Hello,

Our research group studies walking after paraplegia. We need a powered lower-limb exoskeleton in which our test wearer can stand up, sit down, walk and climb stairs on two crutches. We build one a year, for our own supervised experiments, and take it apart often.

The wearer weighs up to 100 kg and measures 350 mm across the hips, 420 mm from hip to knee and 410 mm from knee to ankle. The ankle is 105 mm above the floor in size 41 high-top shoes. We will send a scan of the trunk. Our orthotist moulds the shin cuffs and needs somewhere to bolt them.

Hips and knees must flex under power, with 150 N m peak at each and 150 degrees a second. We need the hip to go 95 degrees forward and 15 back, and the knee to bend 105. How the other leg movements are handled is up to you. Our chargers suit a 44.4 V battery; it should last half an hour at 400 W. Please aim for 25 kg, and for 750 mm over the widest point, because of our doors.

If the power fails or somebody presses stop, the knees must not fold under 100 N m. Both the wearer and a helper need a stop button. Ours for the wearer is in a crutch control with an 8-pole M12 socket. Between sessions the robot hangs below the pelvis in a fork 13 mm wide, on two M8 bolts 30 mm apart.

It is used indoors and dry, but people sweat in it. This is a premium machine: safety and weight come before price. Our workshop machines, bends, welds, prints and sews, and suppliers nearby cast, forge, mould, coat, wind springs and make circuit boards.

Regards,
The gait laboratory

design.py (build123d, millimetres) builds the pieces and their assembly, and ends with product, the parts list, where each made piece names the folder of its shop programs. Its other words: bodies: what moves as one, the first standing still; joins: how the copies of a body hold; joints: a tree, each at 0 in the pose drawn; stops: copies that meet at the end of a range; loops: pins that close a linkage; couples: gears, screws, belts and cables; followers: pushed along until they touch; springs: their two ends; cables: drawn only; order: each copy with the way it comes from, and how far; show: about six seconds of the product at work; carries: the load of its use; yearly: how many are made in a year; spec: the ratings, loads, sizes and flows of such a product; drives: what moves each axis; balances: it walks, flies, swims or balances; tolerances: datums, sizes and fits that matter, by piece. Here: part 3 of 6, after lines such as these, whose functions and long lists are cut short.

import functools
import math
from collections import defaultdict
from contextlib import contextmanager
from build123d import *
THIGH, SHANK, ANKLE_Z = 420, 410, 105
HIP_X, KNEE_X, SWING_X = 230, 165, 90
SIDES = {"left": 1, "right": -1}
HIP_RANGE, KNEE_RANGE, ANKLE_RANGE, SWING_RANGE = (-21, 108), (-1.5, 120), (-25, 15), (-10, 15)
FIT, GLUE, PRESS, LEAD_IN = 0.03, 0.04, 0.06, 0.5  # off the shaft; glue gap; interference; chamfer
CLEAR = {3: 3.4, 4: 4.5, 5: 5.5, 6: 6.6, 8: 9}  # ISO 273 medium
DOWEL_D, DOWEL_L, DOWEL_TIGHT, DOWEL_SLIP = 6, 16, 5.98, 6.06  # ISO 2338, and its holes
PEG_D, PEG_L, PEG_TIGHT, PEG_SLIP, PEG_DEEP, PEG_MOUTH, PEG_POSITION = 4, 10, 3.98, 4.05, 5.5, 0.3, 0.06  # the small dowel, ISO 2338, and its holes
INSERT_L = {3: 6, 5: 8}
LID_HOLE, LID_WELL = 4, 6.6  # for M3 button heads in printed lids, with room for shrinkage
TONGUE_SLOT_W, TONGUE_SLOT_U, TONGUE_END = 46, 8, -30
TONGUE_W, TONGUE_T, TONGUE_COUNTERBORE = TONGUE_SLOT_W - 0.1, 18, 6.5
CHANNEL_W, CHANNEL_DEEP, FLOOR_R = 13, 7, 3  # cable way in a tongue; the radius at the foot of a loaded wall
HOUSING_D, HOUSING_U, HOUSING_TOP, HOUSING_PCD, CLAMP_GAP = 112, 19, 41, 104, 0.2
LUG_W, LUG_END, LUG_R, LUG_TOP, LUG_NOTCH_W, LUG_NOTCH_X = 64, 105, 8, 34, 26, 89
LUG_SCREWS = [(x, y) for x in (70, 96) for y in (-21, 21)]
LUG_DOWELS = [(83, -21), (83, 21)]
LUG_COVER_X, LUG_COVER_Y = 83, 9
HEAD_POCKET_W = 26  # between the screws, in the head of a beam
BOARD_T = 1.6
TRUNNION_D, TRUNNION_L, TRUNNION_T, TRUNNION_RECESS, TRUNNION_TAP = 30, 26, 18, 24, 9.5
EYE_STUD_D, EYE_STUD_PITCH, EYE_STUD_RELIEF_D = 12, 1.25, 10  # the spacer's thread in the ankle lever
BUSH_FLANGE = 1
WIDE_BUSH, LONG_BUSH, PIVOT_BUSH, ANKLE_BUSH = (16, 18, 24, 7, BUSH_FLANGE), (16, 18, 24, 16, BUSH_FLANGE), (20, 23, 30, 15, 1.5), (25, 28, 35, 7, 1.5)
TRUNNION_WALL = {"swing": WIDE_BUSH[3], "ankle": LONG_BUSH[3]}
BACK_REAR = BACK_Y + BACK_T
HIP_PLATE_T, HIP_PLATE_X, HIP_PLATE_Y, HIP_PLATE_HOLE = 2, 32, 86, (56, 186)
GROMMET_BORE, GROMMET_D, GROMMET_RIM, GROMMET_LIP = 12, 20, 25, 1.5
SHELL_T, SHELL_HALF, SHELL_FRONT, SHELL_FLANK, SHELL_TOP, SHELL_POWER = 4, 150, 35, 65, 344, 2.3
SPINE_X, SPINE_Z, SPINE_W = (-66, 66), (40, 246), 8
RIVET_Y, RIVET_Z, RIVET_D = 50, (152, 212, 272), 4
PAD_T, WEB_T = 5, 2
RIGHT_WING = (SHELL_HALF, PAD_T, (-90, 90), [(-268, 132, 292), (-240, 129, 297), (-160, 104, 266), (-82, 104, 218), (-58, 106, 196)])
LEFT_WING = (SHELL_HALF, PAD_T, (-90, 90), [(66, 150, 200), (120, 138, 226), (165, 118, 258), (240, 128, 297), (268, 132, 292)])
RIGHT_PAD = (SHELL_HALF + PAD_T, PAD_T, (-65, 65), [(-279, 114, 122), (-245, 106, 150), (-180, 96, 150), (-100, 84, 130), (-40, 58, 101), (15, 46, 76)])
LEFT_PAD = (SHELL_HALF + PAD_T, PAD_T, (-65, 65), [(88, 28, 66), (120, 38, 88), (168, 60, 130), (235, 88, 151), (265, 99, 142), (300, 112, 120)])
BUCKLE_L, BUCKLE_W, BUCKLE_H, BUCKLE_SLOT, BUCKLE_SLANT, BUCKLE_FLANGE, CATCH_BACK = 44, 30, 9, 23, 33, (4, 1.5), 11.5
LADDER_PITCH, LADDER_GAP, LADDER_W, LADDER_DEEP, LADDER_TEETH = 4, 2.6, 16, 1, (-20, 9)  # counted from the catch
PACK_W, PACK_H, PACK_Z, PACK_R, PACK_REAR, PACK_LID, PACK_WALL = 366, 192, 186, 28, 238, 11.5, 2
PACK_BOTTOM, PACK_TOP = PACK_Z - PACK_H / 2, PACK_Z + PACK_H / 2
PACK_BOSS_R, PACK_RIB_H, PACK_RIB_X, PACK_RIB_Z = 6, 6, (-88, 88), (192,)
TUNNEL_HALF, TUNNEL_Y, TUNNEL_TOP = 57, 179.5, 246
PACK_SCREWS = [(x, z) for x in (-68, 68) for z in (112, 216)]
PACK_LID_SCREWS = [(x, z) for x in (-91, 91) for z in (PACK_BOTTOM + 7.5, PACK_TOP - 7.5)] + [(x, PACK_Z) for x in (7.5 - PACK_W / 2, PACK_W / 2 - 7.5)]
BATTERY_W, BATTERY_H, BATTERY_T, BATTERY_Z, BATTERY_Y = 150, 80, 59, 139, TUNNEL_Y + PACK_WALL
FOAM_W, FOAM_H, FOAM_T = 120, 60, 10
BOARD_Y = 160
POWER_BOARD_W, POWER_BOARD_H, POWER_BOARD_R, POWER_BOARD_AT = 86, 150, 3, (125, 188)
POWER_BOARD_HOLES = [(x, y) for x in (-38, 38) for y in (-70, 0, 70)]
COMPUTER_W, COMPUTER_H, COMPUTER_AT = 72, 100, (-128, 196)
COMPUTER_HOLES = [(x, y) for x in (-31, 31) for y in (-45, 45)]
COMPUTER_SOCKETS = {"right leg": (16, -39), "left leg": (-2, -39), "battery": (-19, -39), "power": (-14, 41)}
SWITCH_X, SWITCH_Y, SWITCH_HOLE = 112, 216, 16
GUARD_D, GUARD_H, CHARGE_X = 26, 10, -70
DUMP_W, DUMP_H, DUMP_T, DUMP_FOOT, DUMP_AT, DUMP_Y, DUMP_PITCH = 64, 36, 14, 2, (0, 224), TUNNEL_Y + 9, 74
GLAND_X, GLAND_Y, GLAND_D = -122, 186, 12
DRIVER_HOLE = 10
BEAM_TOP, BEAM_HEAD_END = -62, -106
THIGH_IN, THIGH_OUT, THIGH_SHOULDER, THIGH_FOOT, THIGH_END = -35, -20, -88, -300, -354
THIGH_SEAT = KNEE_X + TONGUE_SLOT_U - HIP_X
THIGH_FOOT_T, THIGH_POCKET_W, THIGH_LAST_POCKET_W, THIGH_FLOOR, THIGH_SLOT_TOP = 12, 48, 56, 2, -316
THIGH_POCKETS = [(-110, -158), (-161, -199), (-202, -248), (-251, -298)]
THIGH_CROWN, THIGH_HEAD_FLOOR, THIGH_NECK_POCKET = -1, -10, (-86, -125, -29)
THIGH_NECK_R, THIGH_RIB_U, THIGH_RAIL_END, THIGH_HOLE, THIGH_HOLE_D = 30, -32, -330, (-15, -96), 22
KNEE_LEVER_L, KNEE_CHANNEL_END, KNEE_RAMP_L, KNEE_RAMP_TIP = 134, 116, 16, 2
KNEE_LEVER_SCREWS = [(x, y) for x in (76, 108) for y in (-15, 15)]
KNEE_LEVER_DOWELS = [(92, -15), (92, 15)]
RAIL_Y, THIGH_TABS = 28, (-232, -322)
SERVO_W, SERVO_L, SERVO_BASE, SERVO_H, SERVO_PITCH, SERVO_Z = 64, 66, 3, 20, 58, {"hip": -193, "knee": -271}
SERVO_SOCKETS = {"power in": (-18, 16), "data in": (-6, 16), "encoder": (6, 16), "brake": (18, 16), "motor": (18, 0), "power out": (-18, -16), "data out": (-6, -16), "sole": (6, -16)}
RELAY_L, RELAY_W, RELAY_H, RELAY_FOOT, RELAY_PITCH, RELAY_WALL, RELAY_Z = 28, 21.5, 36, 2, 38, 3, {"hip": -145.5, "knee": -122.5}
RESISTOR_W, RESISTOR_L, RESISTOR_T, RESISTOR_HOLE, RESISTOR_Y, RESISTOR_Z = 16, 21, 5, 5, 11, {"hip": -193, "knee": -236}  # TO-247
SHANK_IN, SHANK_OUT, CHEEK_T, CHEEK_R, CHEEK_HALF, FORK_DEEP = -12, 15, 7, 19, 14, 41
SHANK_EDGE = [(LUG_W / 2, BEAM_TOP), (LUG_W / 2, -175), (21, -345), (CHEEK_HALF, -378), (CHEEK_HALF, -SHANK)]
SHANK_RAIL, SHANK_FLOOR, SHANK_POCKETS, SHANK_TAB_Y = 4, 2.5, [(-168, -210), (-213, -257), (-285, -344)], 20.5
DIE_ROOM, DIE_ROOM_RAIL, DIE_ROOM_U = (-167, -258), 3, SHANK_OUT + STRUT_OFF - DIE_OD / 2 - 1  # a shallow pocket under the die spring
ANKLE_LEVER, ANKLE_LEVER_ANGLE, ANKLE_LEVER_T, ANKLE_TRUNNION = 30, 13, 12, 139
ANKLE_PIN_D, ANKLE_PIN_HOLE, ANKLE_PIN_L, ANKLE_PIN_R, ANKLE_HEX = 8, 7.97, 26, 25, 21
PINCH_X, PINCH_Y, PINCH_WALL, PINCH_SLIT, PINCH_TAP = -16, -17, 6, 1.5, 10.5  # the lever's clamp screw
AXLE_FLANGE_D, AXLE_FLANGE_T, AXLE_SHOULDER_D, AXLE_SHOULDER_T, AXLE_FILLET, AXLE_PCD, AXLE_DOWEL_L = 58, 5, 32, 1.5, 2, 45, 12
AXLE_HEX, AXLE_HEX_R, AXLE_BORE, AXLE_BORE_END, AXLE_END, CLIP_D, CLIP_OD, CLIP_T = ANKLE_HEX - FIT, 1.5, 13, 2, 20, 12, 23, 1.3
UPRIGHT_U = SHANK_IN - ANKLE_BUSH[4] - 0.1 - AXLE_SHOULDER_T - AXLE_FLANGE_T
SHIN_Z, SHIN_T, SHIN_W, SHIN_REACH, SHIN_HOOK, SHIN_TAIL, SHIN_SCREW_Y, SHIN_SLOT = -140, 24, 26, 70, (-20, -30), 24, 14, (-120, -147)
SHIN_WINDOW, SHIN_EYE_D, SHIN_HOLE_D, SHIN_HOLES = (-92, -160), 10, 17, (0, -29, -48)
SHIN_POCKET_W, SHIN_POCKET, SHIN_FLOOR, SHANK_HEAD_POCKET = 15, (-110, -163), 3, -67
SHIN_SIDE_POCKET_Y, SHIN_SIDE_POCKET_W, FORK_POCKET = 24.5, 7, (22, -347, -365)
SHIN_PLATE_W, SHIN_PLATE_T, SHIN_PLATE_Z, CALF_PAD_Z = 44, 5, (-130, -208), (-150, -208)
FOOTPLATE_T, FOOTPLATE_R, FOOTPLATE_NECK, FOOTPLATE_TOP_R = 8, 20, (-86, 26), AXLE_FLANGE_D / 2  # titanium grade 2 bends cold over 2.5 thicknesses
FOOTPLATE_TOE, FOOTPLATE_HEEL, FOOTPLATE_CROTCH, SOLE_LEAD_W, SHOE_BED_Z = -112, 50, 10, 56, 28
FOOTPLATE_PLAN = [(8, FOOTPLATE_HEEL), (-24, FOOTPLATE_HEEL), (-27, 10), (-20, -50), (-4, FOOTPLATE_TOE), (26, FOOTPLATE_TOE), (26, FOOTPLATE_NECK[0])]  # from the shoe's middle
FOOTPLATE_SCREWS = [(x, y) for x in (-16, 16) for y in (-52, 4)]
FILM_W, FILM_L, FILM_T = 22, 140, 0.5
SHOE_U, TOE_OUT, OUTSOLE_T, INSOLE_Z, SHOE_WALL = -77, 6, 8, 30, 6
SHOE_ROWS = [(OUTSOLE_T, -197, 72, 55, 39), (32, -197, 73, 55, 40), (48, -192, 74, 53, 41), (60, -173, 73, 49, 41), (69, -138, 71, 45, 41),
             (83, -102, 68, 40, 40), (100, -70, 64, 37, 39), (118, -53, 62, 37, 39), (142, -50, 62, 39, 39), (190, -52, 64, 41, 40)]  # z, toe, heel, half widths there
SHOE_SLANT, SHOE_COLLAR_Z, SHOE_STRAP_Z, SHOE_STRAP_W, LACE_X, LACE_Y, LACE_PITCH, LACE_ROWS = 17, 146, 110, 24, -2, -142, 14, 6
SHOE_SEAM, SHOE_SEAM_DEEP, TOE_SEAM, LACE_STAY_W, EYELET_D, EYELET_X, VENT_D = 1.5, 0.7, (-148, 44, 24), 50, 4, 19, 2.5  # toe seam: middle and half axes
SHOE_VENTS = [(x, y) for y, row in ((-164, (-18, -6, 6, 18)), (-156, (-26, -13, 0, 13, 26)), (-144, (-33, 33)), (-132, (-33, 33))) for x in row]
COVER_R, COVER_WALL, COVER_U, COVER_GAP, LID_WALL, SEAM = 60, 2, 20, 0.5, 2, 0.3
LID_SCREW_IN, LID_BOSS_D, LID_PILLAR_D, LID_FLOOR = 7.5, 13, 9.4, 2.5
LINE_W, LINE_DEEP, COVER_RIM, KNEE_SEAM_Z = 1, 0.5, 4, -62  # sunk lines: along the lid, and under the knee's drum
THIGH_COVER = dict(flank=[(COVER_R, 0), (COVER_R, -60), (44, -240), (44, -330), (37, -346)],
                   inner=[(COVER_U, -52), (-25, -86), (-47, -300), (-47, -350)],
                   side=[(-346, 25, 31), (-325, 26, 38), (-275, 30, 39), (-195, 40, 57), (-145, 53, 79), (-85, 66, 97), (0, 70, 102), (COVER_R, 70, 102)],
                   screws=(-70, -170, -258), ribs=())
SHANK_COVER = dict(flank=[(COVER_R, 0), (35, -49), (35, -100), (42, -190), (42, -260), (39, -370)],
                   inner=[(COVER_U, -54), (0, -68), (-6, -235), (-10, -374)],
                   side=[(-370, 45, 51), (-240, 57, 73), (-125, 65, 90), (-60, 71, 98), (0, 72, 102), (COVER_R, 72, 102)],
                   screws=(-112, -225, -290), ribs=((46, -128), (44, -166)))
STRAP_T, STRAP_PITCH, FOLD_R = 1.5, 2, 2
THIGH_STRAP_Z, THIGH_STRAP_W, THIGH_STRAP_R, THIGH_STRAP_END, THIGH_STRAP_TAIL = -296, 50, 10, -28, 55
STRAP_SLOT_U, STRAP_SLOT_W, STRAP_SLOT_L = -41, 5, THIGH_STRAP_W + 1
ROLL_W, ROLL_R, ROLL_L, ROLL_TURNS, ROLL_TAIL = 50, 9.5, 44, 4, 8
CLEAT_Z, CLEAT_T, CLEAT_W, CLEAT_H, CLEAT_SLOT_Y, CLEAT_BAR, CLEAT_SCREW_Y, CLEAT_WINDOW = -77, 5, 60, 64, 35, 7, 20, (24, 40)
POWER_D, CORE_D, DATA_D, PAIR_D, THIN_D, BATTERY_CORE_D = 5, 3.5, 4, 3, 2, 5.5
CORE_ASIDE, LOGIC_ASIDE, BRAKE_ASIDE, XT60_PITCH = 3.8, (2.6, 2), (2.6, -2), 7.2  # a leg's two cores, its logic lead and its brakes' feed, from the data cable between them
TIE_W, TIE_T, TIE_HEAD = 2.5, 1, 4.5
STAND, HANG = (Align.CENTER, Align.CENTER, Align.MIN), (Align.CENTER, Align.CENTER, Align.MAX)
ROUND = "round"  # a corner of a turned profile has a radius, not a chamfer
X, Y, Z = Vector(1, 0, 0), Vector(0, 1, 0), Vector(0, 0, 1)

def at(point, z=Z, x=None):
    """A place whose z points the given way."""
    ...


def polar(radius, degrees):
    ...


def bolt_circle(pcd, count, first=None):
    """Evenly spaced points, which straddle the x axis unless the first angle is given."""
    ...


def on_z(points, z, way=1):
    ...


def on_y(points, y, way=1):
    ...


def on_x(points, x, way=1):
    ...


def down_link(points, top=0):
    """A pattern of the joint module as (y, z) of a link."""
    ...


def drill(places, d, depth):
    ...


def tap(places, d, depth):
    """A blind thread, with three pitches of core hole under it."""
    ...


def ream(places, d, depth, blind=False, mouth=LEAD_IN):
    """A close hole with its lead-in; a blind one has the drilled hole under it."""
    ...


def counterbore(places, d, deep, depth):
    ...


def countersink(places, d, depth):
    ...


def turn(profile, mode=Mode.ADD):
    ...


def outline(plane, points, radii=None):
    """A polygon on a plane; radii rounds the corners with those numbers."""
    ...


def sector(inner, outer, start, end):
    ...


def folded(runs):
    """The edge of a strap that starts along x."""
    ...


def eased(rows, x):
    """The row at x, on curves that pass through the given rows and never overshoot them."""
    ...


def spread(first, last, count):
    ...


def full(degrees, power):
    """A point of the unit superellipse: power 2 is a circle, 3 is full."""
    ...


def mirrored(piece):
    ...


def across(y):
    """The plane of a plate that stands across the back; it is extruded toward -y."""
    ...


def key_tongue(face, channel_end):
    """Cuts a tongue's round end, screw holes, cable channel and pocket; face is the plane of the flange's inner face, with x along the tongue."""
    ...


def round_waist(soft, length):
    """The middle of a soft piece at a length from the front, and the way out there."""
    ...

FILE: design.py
def soft_piece(soft, hand=0):
    """A flat cut of padding or webbing, laid round the waist; with a hand it has that flank's rivet holes."""
    thick, rows = soft[1], soft[3]
    sections = []
    for length in spread(rows[0][0], rows[-1][0], round((rows[-1][0] - rows[0][0]) / (7 if thick == WEB_T else 4))):
        (middle, out), (_, low, high) = round_waist(soft, length), eased(rows, length)
        sections.append(Face(Wire.make_polygon([middle + out * (thick * r) + Z * z for r, z in ((-0.5, low), (0.5, low), (0.5, high), (-0.5, high))])))
    with BuildPart() as piece:
        loft(sections)
        if hand:
            drill(on_x([(RIVET_Y, z) for z in RIVET_Z], hand * (SHELL_HALF + thick + 1), hand), RIVET_D + 0.2, thick + 2)
    return piece.part


def make_left_wing():
    return soft_piece(LEFT_WING, 1)


def make_right_wing():
    return soft_piece(RIGHT_WING, -1)


def make_left_belt_pad():
    return soft_piece(LEFT_PAD)


def make_right_belt_pad():
    return soft_piece(RIGHT_PAD)


def strap_place(soft, length):
    """The middle of a strap's inner face: z points away from the waist, and y up."""
    (middle, out), (_, low, high) = round_waist(soft, length), eased(soft[3], length)
    return at(middle - out * (WEB_T / 2) + Z * ((low + high) / 2), out, Z.cross(out))


def ladder_strap(soft, buckle):
    """Comes with its buckle, whose catch stands in one of its gaps."""
    def slope(length):
        return math.atan(strap_place(soft, length + 0.5).position.Z - strap_place(soft, length - 0.5).position.Z)

    gaps = [strap_place(soft, buckle) * Rot(0, 0, BUCKLE_SLANT) * Pos(-CATCH_BACK, 0, CATCH_TIP)]
    for count in LADDER_TEETH:
        length = buckle - polar(CATCH_BACK, BUCKLE_SLANT)[0]
        for _ in range(abs(count)):
            length += math.copysign(LADDER_PITCH, count) * math.cos(slope(length))
            gaps.append(strap_place(soft, length) * Rot(0, 0, math.degrees(slope(length))) * Pos(0, 0, WEB_T - LADDER_DEEP))
    with BuildPart() as strap:
        add(soft_piece(soft))
        with Locations(*gaps):
            Box(LADDER_GAP, LADDER_W, WEB_T, align=STAND, mode=Mode.SUBTRACT)
    return strap.part


CATCH_TIP = WEB_T - LADDER_DEEP - 0.3  # the strap curves away under it


def buckle_catch():
    with BuildSketch() as plan:
        with Locations(polar(-CATCH_BACK, BUCKLE_SLANT)):
            RectangleRounded(5, BUCKLE_SLOT - 3, 2, rotation=BUCKLE_SLANT)
    return plan.sketch


def make_buckle():
    """Straddles its strap, and is sewn down by its two flanges; z points away from the waist and y up."""
    radius = SHELL_HALF + PAD_T
    waist = Pos(0, 0, -radius) * Rot(90, 0, 0)
    with BuildPart() as tunnel:
        Box(2 * BUCKLE_L, BUCKLE_SLOT, BUCKLE_L, rotation=(0, 0, BUCKLE_SLANT))
        with Locations(waist):
            Cylinder(radius + WEB_T, 2 * BUCKLE_L, mode=Mode.INTERSECT)
    with BuildPart() as flanges:
        Box(BUCKLE_L - 8, BUCKLE_W + 2 * BUCKLE_FLANGE[0], BUCKLE_L, rotation=(0, 0, BUCKLE_SLANT))
        with Locations(waist):
            Cylinder(radius + BUCKLE_FLANGE[1], 2 * BUCKLE_L, mode=Mode.INTERSECT)
    with BuildPart() as buckle:
        side = Plane(Plane.XZ.location.position, x_dir=(*polar(1, BUCKLE_SLANT), 0), z_dir=(*polar(1, BUCKLE_SLANT - 90), 0))
        end = BUCKLE_L / 2
        extrude(outline(side, [(-end, -4), (end, -4), (end, 4), (end - 12, BUCKLE_H), (8 - end, BUCKLE_H), (-end, 4)], {3: 6, 4: 6}), BUCKLE_W / 2, both=True)
        extrude(outline(side, [(-8, BUCKLE_H - 2), (8, BUCKLE_H - 2), (end + 3, BUCKLE_H + 4), (end + 2, BUCKLE_H + 7), (-6, BUCKLE_H + 4)], {4: 5}), BUCKLE_W / 2 - 5, both=True)
        add(flanges.part)
        add(tunnel.part, mode=Mode.SUBTRACT)
        extrude(buckle_catch(), BUCKLE_H + 4, Z, mode=Mode.SUBTRACT)
        with Locations(waist):
            Cylinder(radius, 2 * BUCKLE_L, mode=Mode.SUBTRACT)
    return buckle.part


def make_buckle_pawl():
    """The bright catch on a buckle's nose; its tooth locks in the ladder."""
    with BuildPart() as pawl:
        extrude(Plane.XY.offset(WEB_T) * buckle_catch(), BUCKLE_H + 2, Z)
        with Locations(Rot(0, 0, BUCKLE_SLANT) * Pos(LADDER_GAP / 2 - CATCH_BACK, 0, CATCH_TIP)):
            Box(LADDER_GAP - 0.6, LADDER_W - 1, WEB_T, align=(Align.MAX, Align.CENTER, Align.MIN))
    return pawl.part


# ================================================================ the backpack
POWER_BOARD_PLACE = at((POWER_BOARD_AT[0], BOARD_Y, POWER_BOARD_AT[1]), Y, -X)
COMPUTER_PLACE = at((COMPUTER_AT[0], BOARD_Y, COMPUTER_AT[1]), Y, -X)
DUMP_PLACE = at((DUMP_AT[0], DUMP_Y, DUMP_AT[1]), Y, -X)
BOARD_POSTS = [POWER_BOARD_PLACE * Pos(*p) for p in POWER_BOARD_HOLES] + [COMPUTER_PLACE * Pos(*p) for p in COMPUTER_HOLES]
DUMP_POSTS = [DUMP_PLACE * Pos(x * DUMP_PITCH / 2, 0) for x in (-1, 1)]
PACK_GROMMETS = [(hand * (SWING_X + HIP_PLATE_HOLE[0]), HIP_PLATE_HOLE[1]) for hand in SIDES.values()]
PACK_SWITCHES = [(x, SWITCH_Y) for x in (SWITCH_X, -SWITCH_X, CHARGE_X)]


def pack_box(rear, depth, inset, edge, end):
    """The backpack's outline between two depths, with the edge at one end rounded."""
    with BuildPart() as box:
        with BuildSketch(across(rear)):
            with Locations((0, PACK_Z)):
                RectangleRounded(PACK_W - 2 * inset, PACK_H - 2 * inset, PACK_R - inset)
        extrude(amount=depth)
        fillet(box.edges().group_by(Axis.Y)[end], edge - inset)
    return box.part


def make_backpack_case():
    wall, floor = PACK_WALL, BACK_REAR + PACK_WALL
    upright = (Align.CENTER, Align.MIN, Align.MIN)
    with BuildPart() as case:
        add(pack_box(PACK_REAR, PACK_REAR - BACK_REAR, 0, 10, 0))
        add(pack_box(PACK_REAR, PACK_REAR - floor, wall, 10, 0), mode=Mode.SUBTRACT)
        with BuildSketch(across(BATTERY_Y + BATTERY_T * 0.7)):  # the battery's cradle
            with Locations((0, BATTERY_Z)):
                Rectangle(BATTERY_W + 1 + 2 * wall, BATTERY_H + 1 + 2 * wall)
                Rectangle(BATTERY_W + 1, BATTERY_H + 1, mode=Mode.SUBTRACT)
        extrude(amount=BATTERY_Y + BATTERY_T * 0.7 - floor)
        with Locations((0, BACK_REAR, PACK_BOTTOM)):  # the tunnel over the struts
            Box(2 * (TUNNEL_HALF + wall), BATTERY_Y - BACK_REAR, TUNNEL_TOP + wall - PACK_BOTTOM, align=upright)
            Box(2 * TUNNEL_HALF, TUNNEL_Y - BACK_REAR, TUNNEL_TOP - PACK_BOTTOM, align=upright, mode=Mode.SUBTRACT)
        with Locations(*BOARD_POSTS):
            Cylinder(4, BOARD_Y - floor + 1, align=HANG)
        with Locations(*on_y(PACK_LID_SCREWS, PACK_REAR)):
            Cylinder(PACK_BOSS_R, 14, align=HANG)
        with Locations(*DUMP_POSTS):
            Cylinder(4, DUMP_Y - TUNNEL_Y - 1, align=HANG)
        with BuildSketch(Plane.XY.offset(PACK_TOP)):  # a collar keeps knocks off the main switch
            with Locations(PACK_SWITCHES[1]):
                Circle(GUARD_D / 2 + wall)
                Circle(GUARD_D / 2, mode=Mode.SUBTRACT)
        extrude(amount=GUARD_H)
        drill(BOARD_POSTS + DUMP_POSTS + on_y(PACK_LID_SCREWS, PACK_REAR), 4, INSERT_L[3] + 1.5)
        drill(on_y(PACK_SCREWS, floor), CLEAR[4], wall)
        drill(on_y([(x, SPINE_Z[1]) for x in SPINE_X], floor), DRIVER_HOLE, wall)  # to reach the shell's screws
        drill(on_z(PACK_GROMMETS, PACK_BOTTOM, -1), GROMMET_D, wall + 1)
        drill(on_z([(GLAND_X, GLAND_Y)], PACK_BOTTOM, -1), GLAND_D + 0.3, wall)
        drill(on_z(PACK_SWITCHES, PACK_TOP), SWITCH_HOLE + 0.3, wall)
        with BuildSketch(Plane.XY.offset(PACK_BOTTOM)):  # air inlets
            with Locations(*[(x, SWITCH_Y) for x in (-130, 130)]):
                with GridLocations(8, 0, 5, 1):
                    SlotOverall(24, 3, rotation=90)
        extrude(amount=wall, mode=Mode.SUBTRACT)
    return case.part


def make_backpack_lid():
    outside = pack_box(PACK_REAR + PACK_LID, PACK_LID, 0, 10, -1)
    with BuildPart() as lid:
        add(outside)
        add(pack_box(PACK_REAR + PACK_LID - PACK_WALL, PACK_LID - PACK_WALL, PACK_WALL, 10, -1), mode=Mode.SUBTRACT)
        with BuildSketch(across(PACK_REAR + PACK_LID - PACK_WALL)):
            with Locations(*[(x, PACK_Z) for x in PACK_RIB_X]):
                Rectangle(PACK_WALL, PACK_H - 20)
            with Locations(*[(0, z) for z in PACK_RIB_Z]):
                Rectangle(PACK_W - 32, PACK_WALL)
        extrude(amount=PACK_RIB_H)
        with Locations(*on_y(PACK_LID_SCREWS, PACK_REAR)):
            Cylinder(PACK_BOSS_R, PACK_LID - PACK_WALL / 2, align=STAND)
        add(outside, mode=Mode.INTERSECT)
        drill(on_y(PACK_LID_SCREWS, PACK_REAR + PACK_LID), LID_HOLE, PACK_LID)
        drill(on_y(PACK_LID_SCREWS, PACK_REAR + PACK_LID), LID_WELL, PACK_LID - PACK_WALL)
        with BuildSketch(across(PACK_REAR + PACK_LID)):  # air outlets
            with Locations(*[(x, PACK_Z + 45) for x in (-128, 128)]):
                with GridLocations(0, 8, 1, 6):
                    SlotOverall(56, 3)
        extrude(amount=PACK_WALL, mode=Mode.SUBTRACT)
    return lid.part


def make_battery_pad():
    with BuildPart() as pad:
        with BuildSketch():
            RectangleRounded(FOAM_W, FOAM_H, 6)
        extrude(amount=FOAM_T)
    return pad.part


def make_distribution_board():
    with BuildPart() as board:
        with BuildSketch():
            RectangleRounded(POWER_BOARD_W, POWER_BOARD_H, POWER_BOARD_R)
            with Locations(*POWER_BOARD_HOLES):
                Circle(1.6, mode=Mode.SUBTRACT)
        extrude(amount=BOARD_T)
    return board.part


def make_battery():
    with BuildPart() as battery:
        Box(BATTERY_W, BATTERY_H, BATTERY_T, align=STAND)
        fillet(battery.edges().filter_by(Axis.X), 4)
    return battery.part


def make_shunt_regulator():
    """Burns off the braking energy that a full battery will not take."""
    with BuildPart() as dump:
        with BuildSketch():
            RectangleRounded(DUMP_PITCH + 8, DUMP_H, 3)
            with GridLocations(DUMP_PITCH, 0, 2, 1):
                Circle(CLEAR[3] / 2, mode=Mode.SUBTRACT)
        extrude(amount=DUMP_FOOT)
        Box(DUMP_W, DUMP_H, DUMP_T, align=STAND)
        with Locations((0, 0, DUMP_T)):
            with GridLocations(6, 0, 10, 1):
                Box(3, DUMP_H, 4, align=HANG, mode=Mode.SUBTRACT)
    return dump.part


def make_computer():
    with BuildPart() as computer:
        with BuildSketch():
            RectangleRounded(COMPUTER_W, COMPUTER_H, 3)
            with Locations(*COMPUTER_HOLES):
                Circle(1.6, mode=Mode.SUBTRACT)
        extrude(amount=BOARD_T)
        with Locations(*on_z(COMPUTER_SOCKETS.values(), BOARD_T)):
            Box(15, 15, 14, align=STAND)
        with Locations((0, 4, BOARD_T)):
            Box(42, 42, 4, align=STAND)
            with GridLocations(5, 0, 9, 1):
                Box(2, 42, 14, align=STAND)
    return computer.part


def make_panel_switch(head_d, head_h, body_l):
    """For a 16 mm panel hole: the panel's face is z = 0."""
    with BuildPart() as switch:
        turn([(0, -body_l), (SWITCH_HOLE - 0.4, -body_l), (SWITCH_HOLE - 0.4, -14), (SWITCH_HOLE, -14), (SWITCH_HOLE, 0), (21, 0), (21, 3, 1), (14, 3),
              (14, head_h / 2), (head_d, head_h / 2), (head_d, head_h, head_h / 5), (0, head_h)])
    return switch.part


def make_grommet(wall):
    with BuildPart() as grommet:
        turn([(GROMMET_BORE, GROMMET_LIP), (GROMMET_RIM, GROMMET_LIP, 0.7), (GROMMET_RIM, 0), (GROMMET_D, 0), (GROMMET_D, -wall), (GROMMET_D + 2, -wall),
              (GROMMET_D, -wall - GROMMET_LIP), (GROMMET_BORE, -wall - GROMMET_LIP)])
    return grommet.part


def make_cable_tie():
    """Round a leg's cables, just inside their grommet, where it takes a pull off the plugs."""
    length = 2 * CORE_ASIDE + CORE_D
    with BuildPart() as tie:
        with BuildSketch():
            for grow, mode in ((TIE_T, Mode.ADD), (0, Mode.SUBTRACT)):
                SlotOverall(length + 2 * grow, DATA_D + 2 * grow, mode=mode)
                with Locations(*[(x, -y) for y, x in (LOGIC_ASIDE, BRAKE_ASIDE)]):
                    Circle(THIN_D / 2 + 0.3 + grow, mode=mode)
        extrude(amount=TIE_W)
        with Locations((0, DATA_D / 2 + TIE_T / 2)):
            Box(TIE_HEAD, TIE_HEAD, TIE_HEAD, align=(Align.CENTER, Align.MIN, Align.MIN))
    return tie.part


def make_gland():
    with BuildPart() as gland:
        turn([(DATA_D + 1, -8), (GLAND_D, -8), (GLAND_D, 5.5), (16.8, 5.5), (16.8, 16), (GLAND_D, 22), (DATA_D + 1, 22)])
        with BuildSketch():
            RegularPolygon(7.5, 6, major_radius=False)
            Circle(GLAND_D / 2 - 1, mode=Mode.SUBTRACT)
        extrude(amount=3.5)
    return gland.part


def make_crutch_plug():
    with BuildPart() as plug:
        turn([(0, 0), (8, 0), (11, 14), (15, 14, 1), (15, 44, 1), (12, 44), (12, 52), (0, 52)])
    return plug.part


# ================================================================ the thigh
def thigh_inner_face(z):
    return THIGH_IN + (THIGH_SEAT - THIGH_IN) * (z - THIGH_SHOULDER) / (THIGH_FOOT - THIGH_SHOULDER)


def servo_screws(joint):
    return [(y, SERVO_Z[joint] + z * SERVO_PITCH / 2) for y in (-RAIL_Y, RAIL_Y) for z in (-1, 1)]


THIGH_TAB_SCREWS = [(y, z) for y in (-RAIL_Y, RAIL_Y) for z in THIGH_TABS]
RELAY_SCREWS = [(y * RELAY_PITCH / 2, z) for z in RELAY_Z.values() for y in (-1, 1)]
THIGH_FLOORS = [round(thigh_inner_face(top)) + THIGH_FLOOR for top, _ in THIGH_POCKETS]
RELAY_U, RESISTOR_U = THIGH_FLOORS[0], dict(zip(RESISTOR_Z, THIGH_FLOORS[1:]))
RESISTOR_SEATS = [at((RESISTOR_U[joint], y, z), X, Y) for joint, z in RESISTOR_Z.items() for y in (-RESISTOR_Y, RESISTOR_Y)]
KNEE_LEVER_HOLES, KNEE_LEVER_PINS = [[(y, x - THIGH) for x, y in points] for points in (KNEE_LEVER_SCREWS, KNEE_LEVER_DOWELS)]


def pocket(width, top, bottom, floor, radius=8.5, y=0):
    """A pocket in a beam, from its outer side down to the u of its floor."""
    with BuildSketch(Plane.YZ.offset(floor)) as plan:
        with Locations((y, (top + bottom) / 2)):
            RectangleRounded(width, top - bottom, radius)
    extrude(plan.sketch, HOUSING_U - floor, X, mode=Mode.SUBTRACT)


def seat_lug(floor, top=BEAM_TOP - 9):
    """The head by which a beam hangs on a joint's lug: threads, dowel holes and a pocket between them."""
    pocket(HEAD_POCKET_W, top, BEAM_HEAD_END + 3, floor)
    tap(on_x(down_link(LUG_SCREWS), HOUSING_U), 8, 17)
    ream(on_x(down_link(LUG_DOWELS), HOUSING_U), DOWEL_TIGHT, DOWEL_L / 2 + 0.5, blind=True)


def make_thigh_beam():
    """The blue bone: it steps in under the hip flange and runs down to the knee lever. Its rails cool the servo drives."""
    neck = BEAM_HEAD_END - (HOUSING_U - THIGH_OUT)
    side = [(THIGH_IN, THIGH_SHOULDER), (THIGH_SEAT, THIGH_FOOT), (THIGH_SEAT, THIGH_END), (THIGH_SEAT + THIGH_FOOT_T, THIGH_END), (THIGH_OUT, THIGH_RAIL_END), (THIGH_OUT, neck),
            (HOUSING_U, BEAM_HEAD_END), (HOUSING_U, BEAM_TOP), (THIGH_CROWN, BEAM_TOP)]
    with BuildPart() as beam:
        extrude(outline(Plane.XZ, side, {0: 14, 5: THIGH_NECK_R}), LUG_W / 2, both=True)
        for (top, bottom), floor in zip(THIGH_POCKETS, THIGH_FLOORS):
            pocket(THIGH_LAST_POCKET_W if (top, bottom) == THIGH_POCKETS[-1] else THIGH_POCKET_W, top, bottom, floor)
        pocket(THIGH_POCKET_W, THIGH_POCKETS[0][0], THIGH_POCKETS[2][1], THIGH_RIB_U)  # the resistors' leads pass over two ribs
        drill(on_y([THIGH_HOLE], LUG_W / 2), THIGH_HOLE_D, LUG_W)
        pocket(THIGH_POCKET_W, THIGH_FOOT + 20, -THIGH, THIGH_SEAT + THIGH_FOOT_T)
        with BuildSketch(Plane.XZ):
            with Locations((STRAP_SLOT_U, THIGH_STRAP_Z)):
                RectangleRounded(STRAP_SLOT_W, STRAP_SLOT_L, 2.3)
        extrude(amount=LUG_W, both=True, mode=Mode.SUBTRACT)
        pocket(CHANNEL_W, THIGH_SLOT_TOP, -THIGH, THIGH_SEAT, 5.5)
        seat_lug(THIGH_HEAD_FLOOR)
        pocket(HEAD_POCKET_W, *THIGH_NECK_POCKET)
        counterbore(on_x(RELAY_SCREWS, THIGH_SEAT, -1), 3, RELAY_U - RELAY_WALL - THIGH_SEAT, RELAY_U - THIGH_SEAT)
        drill(on_x(KNEE_LEVER_HOLES, THIGH_SEAT, -1), 6, THIGH_FOOT_T)
        ream(on_x(KNEE_LEVER_PINS, THIGH_SEAT, -1), DOWEL_TIGHT, DOWEL_L / 2, blind=True)
        tap(on_x(servo_screws("hip") + servo_screws("knee"), THIGH_OUT), 3, 6.5)
        drill(RESISTOR_SEATS, 3, THIGH_FOOT_T)
        tap(on_x(THIGH_TAB_SCREWS, THIGH_OUT), 4, 8.5)
    return beam.part


def make_knee_lever():
    """Joins the thigh beam to the knee's flange, in that flange's coordinates. Toward the wearer its heads are sunk, and its end is a ramp."""
    tip, inner = TONGUE_END - TONGUE_W / 2 - 1, TONGUE_SLOT_U - TONGUE_T
    side = [(tip, inner), (KNEE_LEVER_L - KNEE_RAMP_L, inner), (KNEE_LEVER_L, TONGUE_SLOT_U - KNEE_RAMP_TIP), (KNEE_LEVER_L, TONGUE_SLOT_U), (tip, TONGUE_SLOT_U)]
    with BuildPart() as lever:
        extrude(outline(Plane.XZ, side, {1: 10, 2: 3}), TONGUE_W / 2, both=True)
        key_tongue(Plane.XY, KNEE_CHANNEL_END)
        counterbore(on_z(KNEE_LEVER_SCREWS, TONGUE_SLOT_U - TONGUE_T, -1), 6, TONGUE_COUNTERBORE, TONGUE_T)
        ream(on_z(KNEE_LEVER_DOWELS, TONGUE_SLOT_U), DOWEL_SLIP, TONGUE_T)
    return lever.part


def make_servo_drive():
    """Power stage on an aluminium base, control board and latching sockets."""
    with BuildPart() as drive:
        with BuildSketch():
            RectangleRounded(SERVO_W, SERVO_L, 3)
            with GridLocations(2 * RAIL_Y, SERVO_PITCH, 2, 2):
                Circle(CLEAR[3] / 2, mode=Mode.SUBTRACT)
        extrude(amount=SERVO_BASE)
        Box(44, 52, 10, align=STAND)
        with Locations((0, 0, 10)):
            Box(48, SERVO_L - 4, BOARD_T, align=STAND)
            with Locations(*SERVO_SOCKETS.values()):
                Box(10, 9, SERVO_H - 10, align=STAND)
            with Locations((-16, 0), (-6, 0)):
                Cylinder(4, 9, align=STAND)
    return drive.part


def make_brake_relay():
    """At rest its two break contacts put one resistor across a motor's phases U and V and another across W and V, so the joint is braked whenever the coil is dead."""
    with BuildPart() as relay:
        with BuildSketch():
            SlotCenterToCenter(RELAY_PITCH, 7)
            with GridLocations(RELAY_PITCH, 0, 2, 1):
                Circle(CLEAR[3] / 2, mode=Mode.SUBTRACT)
        extrude(amount=RELAY_FOOT)
        Box(RELAY_L, RELAY_W, RELAY_H, align=STAND)
    return relay.part


def make_brake_resistor():
    """Screwed flat on the thigh beam, which takes its heat; its leads leave toward y."""
    with BuildPart() as resistor:
        with Locations((0, -RESISTOR_HOLE)):
            Box(RESISTOR_W, RESISTOR_L, RESISTOR_T, align=(Align.CENTER, Align.MIN, Align.MIN))
        drill(on_z([(0, 0)], RESISTOR_T), CLEAR[3], RESISTOR_T)
    return resistor.part


# ================================================================ the shank and foot
SHANK_TRUNNION = (0, ANKLE_TRUNNION - SHANK)
SHANK_TAB_SCREWS = [(y, SHANK_TRUNNION[1]) for y in (-SHANK_TAB_Y, SHANK_TAB_Y)]
SHIN_SCREWS = [(y, SHIN_Z) for y in (-SHIN_SCREW_Y, SHIN_SCREW_Y)]
CLEAT_SCREWS = [(y, CLEAT_Z) for y in (-CLEAT_SCREW_Y, CLEAT_SCREW_Y)]
FORK_IN, FORK_OUT = SHANK_IN + CHEEK_T, SHANK_OUT - CHEEK_T
FORK_U = (FORK_IN + FORK_OUT) / 2


def shank_side(plane, grow=0):
    with BuildSketch(plane) as side:
        half = [(y + grow, z) for y, z in SHANK_EDGE]
        add(outline(Plane.XY, half + [(-y, z) for y, z in half[::-1]], dict.fromkeys((1, 2, 3, 6, 7, 8), 30)))
        with Locations((0, -SHANK)):
            Circle(CHEEK_R + grow)
        fillet(side.vertices().filter_by(lambda v: 1 < v.Y + SHANK < CHEEK_R), 8.5)
    return side.sketch


def make_shank_beam():
    """From the knee's lug to the ankle's fork."""
    with BuildPart() as beam:
        extrude(shank_side(Plane.YZ.offset(SHANK_IN)), SHANK_OUT - SHANK_IN, X)
        with Locations((SHANK_OUT, 0, BEAM_TOP)):
            Box(HOUSING_U - SHANK_OUT, LUG_W, BEAM_TOP - BEAM_HEAD_END, align=(Align.MIN, Align.CENTER, Align.MAX))
        (wide, high), (narrow, low) = SHANK_EDGE[1:3]
        for ends, rail, floor in [(ends, SHANK_RAIL, SHANK_IN + SHANK_FLOOR) for ends in SHANK_POCKETS] + [(DIE_ROOM, DIE_ROOM_RAIL, DIE_ROOM_U)]:
            half = [(min(wide, wide + (narrow - wide) * (z - high) / (low - high)) - rail, z) for z in ends]
            plan = outline(Plane.YZ.offset(floor), half + [(-y, z) for y, z in half[::-1]], dict.fromkeys(range(4), 8.5))
            extrude(plan, HOUSING_U - SHANK_IN, X, mode=Mode.SUBTRACT)
        with BuildSketch(Plane.YZ.offset(SHANK_IN)):
            with Locations(*[(y, sum(SHIN_SLOT) / 2) for y, _ in SHIN_SCREWS]):
                SlotCenterToCenter(SHIN_SLOT[0] - SHIN_SLOT[1], 7, rotation=90)
        extrude(amount=SHANK_OUT - SHANK_IN, mode=Mode.SUBTRACT)
        with BuildSketch(Plane.XZ):
            with Locations((FORK_U, FORK_DEEP - SHANK)):
                RectangleRounded(FORK_OUT - FORK_IN, 2 * FORK_DEEP, 5.5, align=(Align.CENTER, Align.MAX))
        extrude(amount=LUG_W, both=True, mode=Mode.SUBTRACT)
        pocket(SHIN_POCKET_W, *SHIN_POCKET, SHANK_IN + SHIN_FLOOR, 5.5)
        seat_lug(SHANK_IN + SHANK_FLOOR, SHANK_HEAD_POCKET)
        for y in (-SHIN_SIDE_POCKET_Y, SHIN_SIDE_POCKET_Y):
            pocket(SHIN_SIDE_POCKET_W, *SHIN_POCKET, SHANK_IN + SHIN_FLOOR, 3.4, y)
        pocket(*FORK_POCKET, SHANK_IN + SHANK_FLOOR)
        tap(on_x(CLEAT_SCREWS, SHANK_IN, -1), 6, 11.5)
        ream(on_x([SHANK_TRUNNION], SHANK_OUT), LONG_BUSH[1], TRUNNION_WALL["ankle"])
        drill(on_x([SHANK_TRUNNION], SHANK_IN, -1), TRUNNION_RECESS, SHANK_OUT - SHANK_IN - TRUNNION_WALL["ankle"])
        ream(on_x([(0, -SHANK)], SHANK_IN, -1), ANKLE_BUSH[1], CHEEK_T)
        ream(on_x([(0, -SHANK)], SHANK_OUT), WIDE_BUSH[1], CHEEK_T)
        ream(on_x([(0, ANKLE_PIN_R - SHANK)], SHANK_OUT), ANKLE_PIN_HOLE, SHANK_OUT - SHANK_IN)
        tap(on_x(SHANK_TAB_SCREWS, SHANK_OUT), 4, 8.5)
    return beam.part


def make_shin_bracket():
    """Reaches forward through the cover; its eye takes a shin cuff moulded for the wearer, which is not fitted. It is turned over for the right side."""
    middle = SHIN_W / 2
    tip = (middle + SHIN_HOOK[0], -SHIN_REACH + SHIN_HOOK[1])
    with BuildPart() as bracket:
        with BuildSketch():
            with Locations((middle, SHIN_TAIL)):
                Rectangle(SHIN_W, SHIN_TAIL + SHIN_REACH, align=(Align.CENTER, Align.MAX))
            SlotCenterPoint(((middle + tip[0]) / 2, (tip[1] - SHIN_REACH) / 2), tip, SHIN_W)
        extrude(amount=SHIN_T / 2, both=True)
        fillet(bracket.edges().filter_by(Axis.Z).sort_by_distance((0, -SHIN_REACH + 4, 0))[0], 8)
        drill(on_z([tip], SHIN_T / 2), SHIN_EYE_D, SHIN_T)
        drill(on_x([(y, 0) for y in SHIN_HOLES], SHIN_W), SHIN_HOLE_D, SHIN_W)
        tap(on_x([(y, 0) for y, _ in SHIN_SCREWS], 0, -1), 6, 15)
    return bracket.part


def shin_plate_plan(ends):
    with BuildSketch() as plan:
        with Locations((0, sum(ends) / 2 - SHIN_Z)):
            RectangleRounded(SHIN_PLATE_W, ends[0] - ends[1], 8)
    return plan.sketch


def make_shin_plate():
    """The clamp plate of the shin bracket, which carries the calf's pad; z points inward."""
    with BuildPart() as plate:
        extrude(shin_plate_plan(SHIN_PLATE_Z), SHIN_PLATE_T, Z)
        countersink(on_z([(y, 0) for y, _ in SHIN_SCREWS], SHIN_PLATE_T), 6, SHIN_PLATE_T)
    return plate.part


def make_calf_pad():
    with BuildPart() as pad:
        extrude(shin_plate_plan(CALF_PAD_Z), FOAM_T, Z)
    return pad.part


def make_strap_cleat():
    """Clamps one end of the shank strap on the beam; the other end is drawn back through its slot. z points inward and x back."""
    with BuildPart() as cleat:
        with BuildSketch():
            with Locations((-CLEAT_W / 2, 0)):
                RectangleRounded(CLEAT_W / 2 + CLEAT_SLOT_Y + STRAP_SLOT_W / 2 + CLEAT_BAR, CLEAT_H, 6, align=(Align.MIN, Align.CENTER))
            RectangleRounded(*CLEAT_WINDOW, 6, mode=Mode.SUBTRACT)
            with Locations((CLEAT_SLOT_Y, 0)):
                RectangleRounded(STRAP_SLOT_W, STRAP_SLOT_L, 2.3, mode=Mode.SUBTRACT)
        extrude(amount=CLEAT_T)
        countersink(on_z([(y, 0) for y, _ in CLEAT_SCREWS], CLEAT_T), 6, CLEAT_T)
    return cleat.part


SHANK_STRAP = [(CLEAT_W, -180, CLEAT_T / 2)] + [(ROLL_L + ROLL_TAIL * (k == 0), 180, ROLL_R - k * STRAP_PITCH / 2) for k in range(2 * ROLL_TURNS)] + [(ROLL_L, 0, 0)]


def make_shank_strap():
    """Hook and loop, stowed in a roll. In use it goes round a calf of up to 450, through the cleat's slot and back on itself."""
    with BuildPart() as strap:
        extrude(folded(SHANK_STRAP), ROLL_W / 2, both=True)
        drill(on_y([(CLEAT_W / 2 + y, 0) for y, _ in CLEAT_SCREWS], STRAP_T / 2), CLEAR[6], STRAP_T)
    return strap.part


CLIP_U = SHANK_OUT + BUSH_FLANGE + 0.1
AXLE_FLANGE_U = UPRIGHT_U + AXLE_FLANGE_T
AXLE_SHOULDER_U, AXLE_HEX_U = AXLE_FLANGE_U + AXLE_SHOULDER_T, (FORK_U - ANKLE_LEVER_T / 2, FORK_U + ANKLE_LEVER_T / 2)

ANKLE_AXLE = [(0, AXLE_BORE_END), (AXLE_BORE, AXLE_BORE_END), (AXLE_BORE, UPRIGHT_U), (AXLE_FLANGE_D, UPRIGHT_U, 0.3), (AXLE_FLANGE_D, AXLE_FLANGE_U, 0.3),
              (AXLE_SHOULDER_D, AXLE_FLANGE_U), (AXLE_SHOULDER_D, AXLE_SHOULDER_U), (ANKLE_BUSH[0] - FIT, AXLE_SHOULDER_U, AXLE_FILLET, ROUND),
              (ANKLE_BUSH[0] - FIT, AXLE_HEX_U[1], LEAD_IN), (WIDE_BUSH[0] - FIT, AXLE_HEX_U[1], 0.4, ROUND), (WIDE_BUSH[0] - FIT, CLIP_U), (CLIP_D, CLIP_U),
              (CLIP_D, CLIP_U + CLIP_T + 0.05), (WIDE_BUSH[0] - FIT, CLIP_U + CLIP_T + 0.05), (WIDE_BUSH[0] - FIT, AXLE_END, LEAD_IN), (0, AXLE_END)]
AXLE_SCREWS, AXLE_DOWELS = bolt_circle(AXLE_PCD, 6), bolt_circle(AXLE_PCD, 2, 0)


def make_ankle_axle():
    """Screwed to the footplate, and two dowels pass the torque; its hexagon turns the ankle lever. With clip and clamp undone, it comes out with the foot."""
    with BuildPart() as axle:
        turn(ANKLE_AXLE)
        with BuildSketch(*[Plane.XZ.rotated((0, 0, angle)) for angle in range(0, 360, 60)]):  # the flats run out in a radius
            with Locations((AXLE_HEX / 2, AXLE_HEX_U[0] - AXLE_HEX_R)):
                RectangleRounded(ANKLE_LEVER_T, 2 * ANKLE_LEVER_T, AXLE_HEX_R, align=(Align.MIN, Align.MIN))
        extrude(amount=ANKLE_HEX / 2, both=True, mode=Mode.SUBTRACT)
        countersink(on_z(AXLE_SCREWS, AXLE_FLANGE_U), 5, AXLE_FLANGE_T)
        ream(on_z(AXLE_DOWELS, AXLE_FLANGE_U), DOWEL_TIGHT, AXLE_FLANGE_T, mouth=PEG_MOUTH)
    return axle.part


ANKLE_EYE = polar(ANKLE_LEVER, ANKLE_LEVER_ANGLE)
PINCH_SCREW = at((PINCH_X, PINCH_Y, 0), -X, Y)


def make_ankle_lever():
    """x points back and y up. A screw across its slit clamps it on the axle's hexagon, and the ends of its slot are the ankle's stops."""
    play = 0.2
    first, last = (90 + a - math.copysign(math.degrees(play / ANKLE_PIN_R), a) for a in ANKLE_RANGE)
    bottom, top = PINCH_Y - PINCH_WALL, ANKLE_PIN_R + ANKLE_PIN_D / 2 + 4.5
    with BuildPart() as lever:
        with BuildSketch():
            add(outline(Plane.XY, [(PINCH_X, bottom), (15, bottom), (ANKLE_EYE[0] + 13, ANKLE_EYE[1]), (15, top), (PINCH_X, top)], {1: 10, 2: 9, 3: 14, 4: 12}))
            with BuildLine(mode=Mode.PRIVATE) as path:
                CenterArc((0, 0), ANKLE_PIN_R, first, last - first)
            SlotArc(path.line.edge(), ANKLE_PIN_D + 2 * play, mode=Mode.SUBTRACT)
            RegularPolygon(ANKLE_HEX / 2, 6, major_radius=False, rotation=30, mode=Mode.SUBTRACT)
            Rectangle(PINCH_SLIT, -bottom, align=(Align.CENTER, Align.MAX), mode=Mode.SUBTRACT)
        extrude(amount=ANKLE_LEVER_T / 2, both=True)
        drill(on_z([ANKLE_EYE], ANKLE_LEVER_T / 2), EYE_STUD_D, ANKLE_LEVER_T)
        drill([PINCH_SCREW], CLEAR[6], -PINCH_X)
        tap(on_x([(PINCH_Y, 0)], PINCH_SLIT / 2, -1), 6, PINCH_TAP)
    return lever.part


SHOE_PLACE = Pos(SHOE_U, 0, -ANKLE_Z) * Rot(0, 0, TOE_OUT)
FOOTPLATE_Z = OUTSOLE_T - ANKLE_Z
FOOTPLATE_BEND_U = UPRIGHT_U - FOOTPLATE_T - FOOTPLATE_R


def footplate_sole(grow=0, reach=0):
    """The part of the left footplate that lies in the shoe, with the neck that leaves it."""
    plan = [(SHOE_U + x, y) for x, y in FOOTPLATE_PLAN] + [(reach, y) for y in FOOTPLATE_NECK] + [(SHOE_U + FOOTPLATE_PLAN[-1][0], FOOTPLATE_NECK[1])]
    with BuildSketch() as sole:
        add(outline(Plane.XY, plan, {0: 12, 1: 12, 2: 100, 3: 60, 4: 12, 5: 12, 6: FOOTPLATE_CROTCH, 9: 16}))
        if grow:
            offset(amount=grow)
    return sole.sketch


def footplate_upright():
    """Its side view, from the bend up round the ankle. It spreads forward, toward the load at toe-off, and stays low beside the ball of the foot."""
    bottom, (front, rear) = FOOTPLATE_Z + FOOTPLATE_T + FOOTPLATE_R, FOOTPLATE_NECK
    with BuildSketch() as side:
        add(outline(Plane.XY, [(front, bottom + 2), (front, bottom), (rear, bottom), (FOOTPLATE_TOP_R, 0), polar(FOOTPLATE_TOP_R, 160), (front / 2 - 2, bottom + 10)], {5: 60}))
        Circle(FOOTPLATE_TOP_R)
    return side.sketch


def footplate_bend(grow=0, thick=FOOTPLATE_T):
    """The bend of the neck, in which the radii of the sole run out."""
    section = across(FOOTPLATE_TOE) * Pos(FOOTPLATE_BEND_U, FOOTPLATE_Z + FOOTPLATE_T + FOOTPLATE_R) * sector(FOOTPLATE_R - grow, FOOTPLATE_R + thick, -90, 0)
    with BuildPart() as bend:
        extrude(section, FOOTPLATE_HEEL - FOOTPLATE_TOE, Y)
        extrude(footplate_sole(grow), ANKLE_Z, -Z, mode=Mode.INTERSECT)
    return bend.part


@functools.cache
def make_left_footplate():
    with BuildPart() as plate:
        extrude(Plane.XY.offset(FOOTPLATE_Z) * footplate_sole(), FOOTPLATE_T, Z)
        split(bisect_by=Plane.YZ.offset(FOOTPLATE_BEND_U), keep=Keep.BOTTOM)
        add(footplate_bend())
        extrude(Plane.YZ.offset(UPRIGHT_U) * footplate_upright(), FOOTPLATE_T, -X)
        drill(on_x(AXLE_SCREWS, UPRIGHT_U), 5, FOOTPLATE_T)
        drill(on_x(AXLE_DOWELS, UPRIGHT_U), DOWEL_TIGHT, FOOTPLATE_T)
        countersink([SHOE_PLACE * p for p in on_z(FOOTPLATE_SCREWS, OUTSOLE_T, -1)], 5, FOOTPLATE_T)
    return plate.part


def make_right_footplate():
    return mirrored(make_left_footplate())


def shoe_section(z, toe, heel, front, rear, grow=0):
    """A level cut through the left shoe; its toe leans to the inner side."""
    points = []
    for angle in range(0, 360, 18):
        side, along = full(angle, 2.8)
        share = (1 - along) / 2
        half = rear + (front - rear) * min(1.25 * share, 1) + grow
        points.append(Vector(side * half - 3 * share ** 4, (toe + heel) / 2 + along * ((heel - toe) / 2 + grow), z))
    return Face(Wire([Edge.make_spline(points, periodic=True, parameters=list(range(len(points) + 1)))]))


@functools.cache
def shoe_last(grow=0):
    """The shoe's body, lofted through sections at even steps along its instep."""
    run = [0]
    for a, b in zip(SHOE_ROWS, SHOE_ROWS[1:]):
        run.append(run[-1] + math.hypot(b[0] - a[0], b[1] - a[1]))
    rows = [eased([(s, *row) for s, row in zip(run, SHOE_ROWS)], s)[1:] for s in spread(0, run[-1], 22)]
    return Solid.make_loft([shoe_section(z + grow * 0.7, *rest, grow).outer_wire() for z, *rest in rows])


def shoe_level(z):
    """Collar and ankle strap fall toward the heel."""
    return Plane(Pos(0, 0, z) * Rot(-SHOE_SLANT, 0, 0))


def shoe_marks():
    """The seams of the midsole, the toe cap and the lace stay, the eyelets and the toe's vents: a skin that comes off the last."""
    middle, wide, long = TOE_SEAM
    with BuildPart() as marks:
        with BuildSketch(Plane.XY.offset(INSOLE_Z + 15).shift_origin((LACE_X, 0, INSOLE_Z + 15))):
            for grow, mode in ((SHOE_SEAM, Mode.ADD), (0, Mode.SUBTRACT)):
                with Locations((0, middle)):
                    Ellipse(wide + grow, long + grow, mode=mode)
            split(bisect_by=Plane.XZ.offset(-middle))
            for grow, mode in ((2 * SHOE_SEAM, Mode.ADD), (0, Mode.SUBTRACT)):
                RectangleRounded(LACE_STAY_W + grow, 16 - 2 * LACE_Y + grow, 10, mode=mode)
            split(bisect_by=Plane.XZ.offset(-LACE_Y - LACE_ROWS * LACE_PITCH))
            with Locations(*[(x, LACE_Y + (k + 0.6) * LACE_PITCH) for x in (-EYELET_X, EYELET_X) for k in range(LACE_ROWS)]):
                Circle(EYELET_D / 2)
            with Locations(*SHOE_VENTS):
                Circle(VENT_D / 2)
        extrude(amount=SHOE_STRAP_Z - INSOLE_Z - 15)
        with Locations((0, 0, INSOLE_Z + 3)):
            Box(SHANK, SHANK, SHOE_SEAM)
        add(shoe_last(-SHOE_SEAM_DEEP), mode=Mode.SUBTRACT)
    return marks.part


@functools.cache
def make_left_sneaker():
    with BuildPart() as shoe:
        add(shoe_last())
        with BuildPart(mode=Mode.SUBTRACT):
            add(shoe_last(-SHOE_WALL))
            split(bisect_by=Plane.XY.offset(INSOLE_Z))
        split(bisect_by=shoe_level(SHOE_COLLAR_Z), keep=Keep.BOTTOM)
        with BuildSketch(Plane(shoe_level(SHOE_COLLAR_Z).origin, X, -shoe_level(0).y_dir)):  # the dip between the collar's flaps
            with Locations((0, 6)):
                SlotOverall(44, 38)
        extrude(amount=100, both=True, mode=Mode.SUBTRACT)
        extrude(SHOE_PLACE.inverse() * Pos(0, 0, FOOTPLATE_Z) * footplate_sole(0.5), FOOTPLATE_T, Z, mode=Mode.SUBTRACT)
        with BuildPart(mode=Mode.SUBTRACT):
            add(SHOE_PLACE.inverse() * footplate_bend(0.5, 3 * FOOTPLATE_T))
            split(bisect_by=Plane.XY.offset(SHOE_BED_Z), keep=Keep.BOTTOM)
        with Locations((0, (FOOTPLATE_TOE + FOOTPLATE_HEEL) / 2, OUTSOLE_T + FOOTPLATE_T)):
            Box(FILM_W + 2, FILM_L + 2, FILM_T, align=STAND, mode=Mode.SUBTRACT)
        with Locations((0, 0, OUTSOLE_T + FOOTPLATE_T)):
            Box(-SHOE_U, SOLE_LEAD_W, 3, align=(Align.MIN, Align.CENTER, Align.MIN), mode=Mode.SUBTRACT)
        drill(on_z(FOOTPLATE_SCREWS, OUTSOLE_T + FOOTPLATE_T, -1), 5, 13)
        add(shoe_marks(), mode=Mode.SUBTRACT)
    return shoe.part


def make_right_sneaker():
    return mirrored(make_left_sneaker())


@functools.cache
def make_left_ankle_strap():
    with BuildPart() as strap:
        add(shoe_last(3))
        for way, keep in ((1, Keep.BOTTOM), (-1, Keep.TOP)):
            split(bisect_by=shoe_level(SHOE_STRAP_Z + way * SHOE_STRAP_W / 2), keep=keep)
        add(shoe_last(), mode=Mode.SUBTRACT)
    return strap.part


def make_right_ankle_strap():
    return mirrored(make_left_ankle_strap())


@functools.cache
def make_left_laces():
    with BuildPart() as laces:
        with BuildSketch(Plane.XY.offset(INSOLE_Z + 20)):
            with Locations((LACE_X, LACE_Y)):
                Rectangle(10, (LACE_ROWS - 0.4) * LACE_PITCH, align=(Align.CENTER, Align.MIN))
                for slant in (-18, 18):
                    with Locations(*[(0, 2 + k * LACE_PITCH) for k in range(LACE_ROWS)]):
                        SlotOverall(34, 3.5, rotation=slant)
        extrude(amount=SHOE_STRAP_Z - INSOLE_Z - 20)
        add(shoe_last(2.5), mode=Mode.INTERSECT)
        add(shoe_last(), mode=Mode.SUBTRACT)
    return laces.part


def make_right_laces():
    return mirrored(make_left_laces())


def make_sole(thickness):
    """A layer that is glued under shoe and footplate; it is turned over for the right foot."""
    with BuildPart() as sole:
        extrude(shoe_section(0, *SHOE_ROWS[0][1:], 1), thickness, Z)
        drill(on_z(FOOTPLATE_SCREWS, thickness), DRIVER_HOLE + 2, thickness)
    return sole.part


def make_sole_sensor():
    with BuildPart() as film:
        with BuildSketch():
            with Locations((0, (FOOTPLATE_TOE + FOOTPLATE_HEEL) / 2)):
                RectangleRounded(FILM_W, FILM_L, 6)
        extrude(amount=FILM_T)
    return film.part


# ================================================================ the leg covers
def flank(cover, inset=0):
    """Half a cover's side view as (y, z): over the drum, then down the leg."""
    radius = COVER_R - inset
    points = [(y - inset, z) for y, z in cover["flank"]]
    points[-1] = (points[-1][0], points[-1][1] + inset)
    if points[1][0] < radius:  # a neck under the drum
        points = [(points[1][0], -math.sqrt(radius ** 2 - points[1][0] ** 2)), *points[2:]]
    with BuildSketch() as side:
        with BuildLine():
            ThreePointArc((0, radius), polar(radius, 45), points[0])
            Polyline(*points, (0, points[-1][1]), (0, radius))
        make_face()
        for point in points[:-1]:
            if point[1] < 0:
                fillet(side.vertices().sort_by_distance((*point, 0))[0], 20 + inset if point in (points[0], points[-2]) else 200)
    return side.sketch


def flank_points(cover, inset, count):
    """Points at even steps down the flank."""
    edges = flank(cover, inset).edges().filter_by(lambda e: e.center().X > 0.1).sort_by(Axis.Y)[1:]
    wire = Wire(edges)
    ends = (0.015, 1) if (wire @ 0).Y > 0 else (0.985, 0)
    return [(p.X, p.Y) for p in wire.positions(spread(*ends, count))]


def half_depth(cover, z):
    return eased([(z, y) for y, z in flank_points(cover, 0, 60)[::-1]], z)[1]


def front_view(cover, inner, seam):
    """Between the inner edge and the seam, each moved outward by so much."""
    rows = cover["side"]
    top, bottom = COVER_R + 5, rows[0][0] - 4
    edge = [(eased(rows, z)[1] + seam, z) for z in spread(bottom, top, 16)]
    with BuildSketch(Plane.XZ) as front:
        with BuildLine():
            Spline(*edge)
            Polyline(edge[-1], (COVER_U + inner, top), *[(u + inner, z) for u, z in cover["inner"]], edge[0])
        make_face()
    return front.sketch


@functools.cache
def lid_screws(link):
    """Where the side lid bears on its cover."""
    cover = COVERS[link]
    return [at((eased(cover["side"], z)[1] - 1, way * (half_depth(cover, z) - LID_SCREW_IN), z), X, Y) for z in cover["screws"] for way in (-1, 1)]


COVERS = {"thigh": THIGH_COVER, "shank": SHANK_COVER}
BRIDGE_TAB_SCREWS = down_link([(LUG_COVER_X, y) for y in (-LUG_COVER_Y, LUG_COVER_Y)])


def cover_skin(cover, front, both=True):
    """What a sunk line or field takes off a cover: a sketch on the front view, carried onto the front wall or onto both."""
    with BuildPart() as skin:
        extrude(front, 2 * COVER_R, -Y, both=both)
        with BuildSketch(Plane.YZ):
            add(flank(cover, LINE_DEEP))
            mirror(about=Plane.YZ)
        extrude(amount=2 * COVER_R, both=True, mode=Mode.SUBTRACT)
    return skin.part
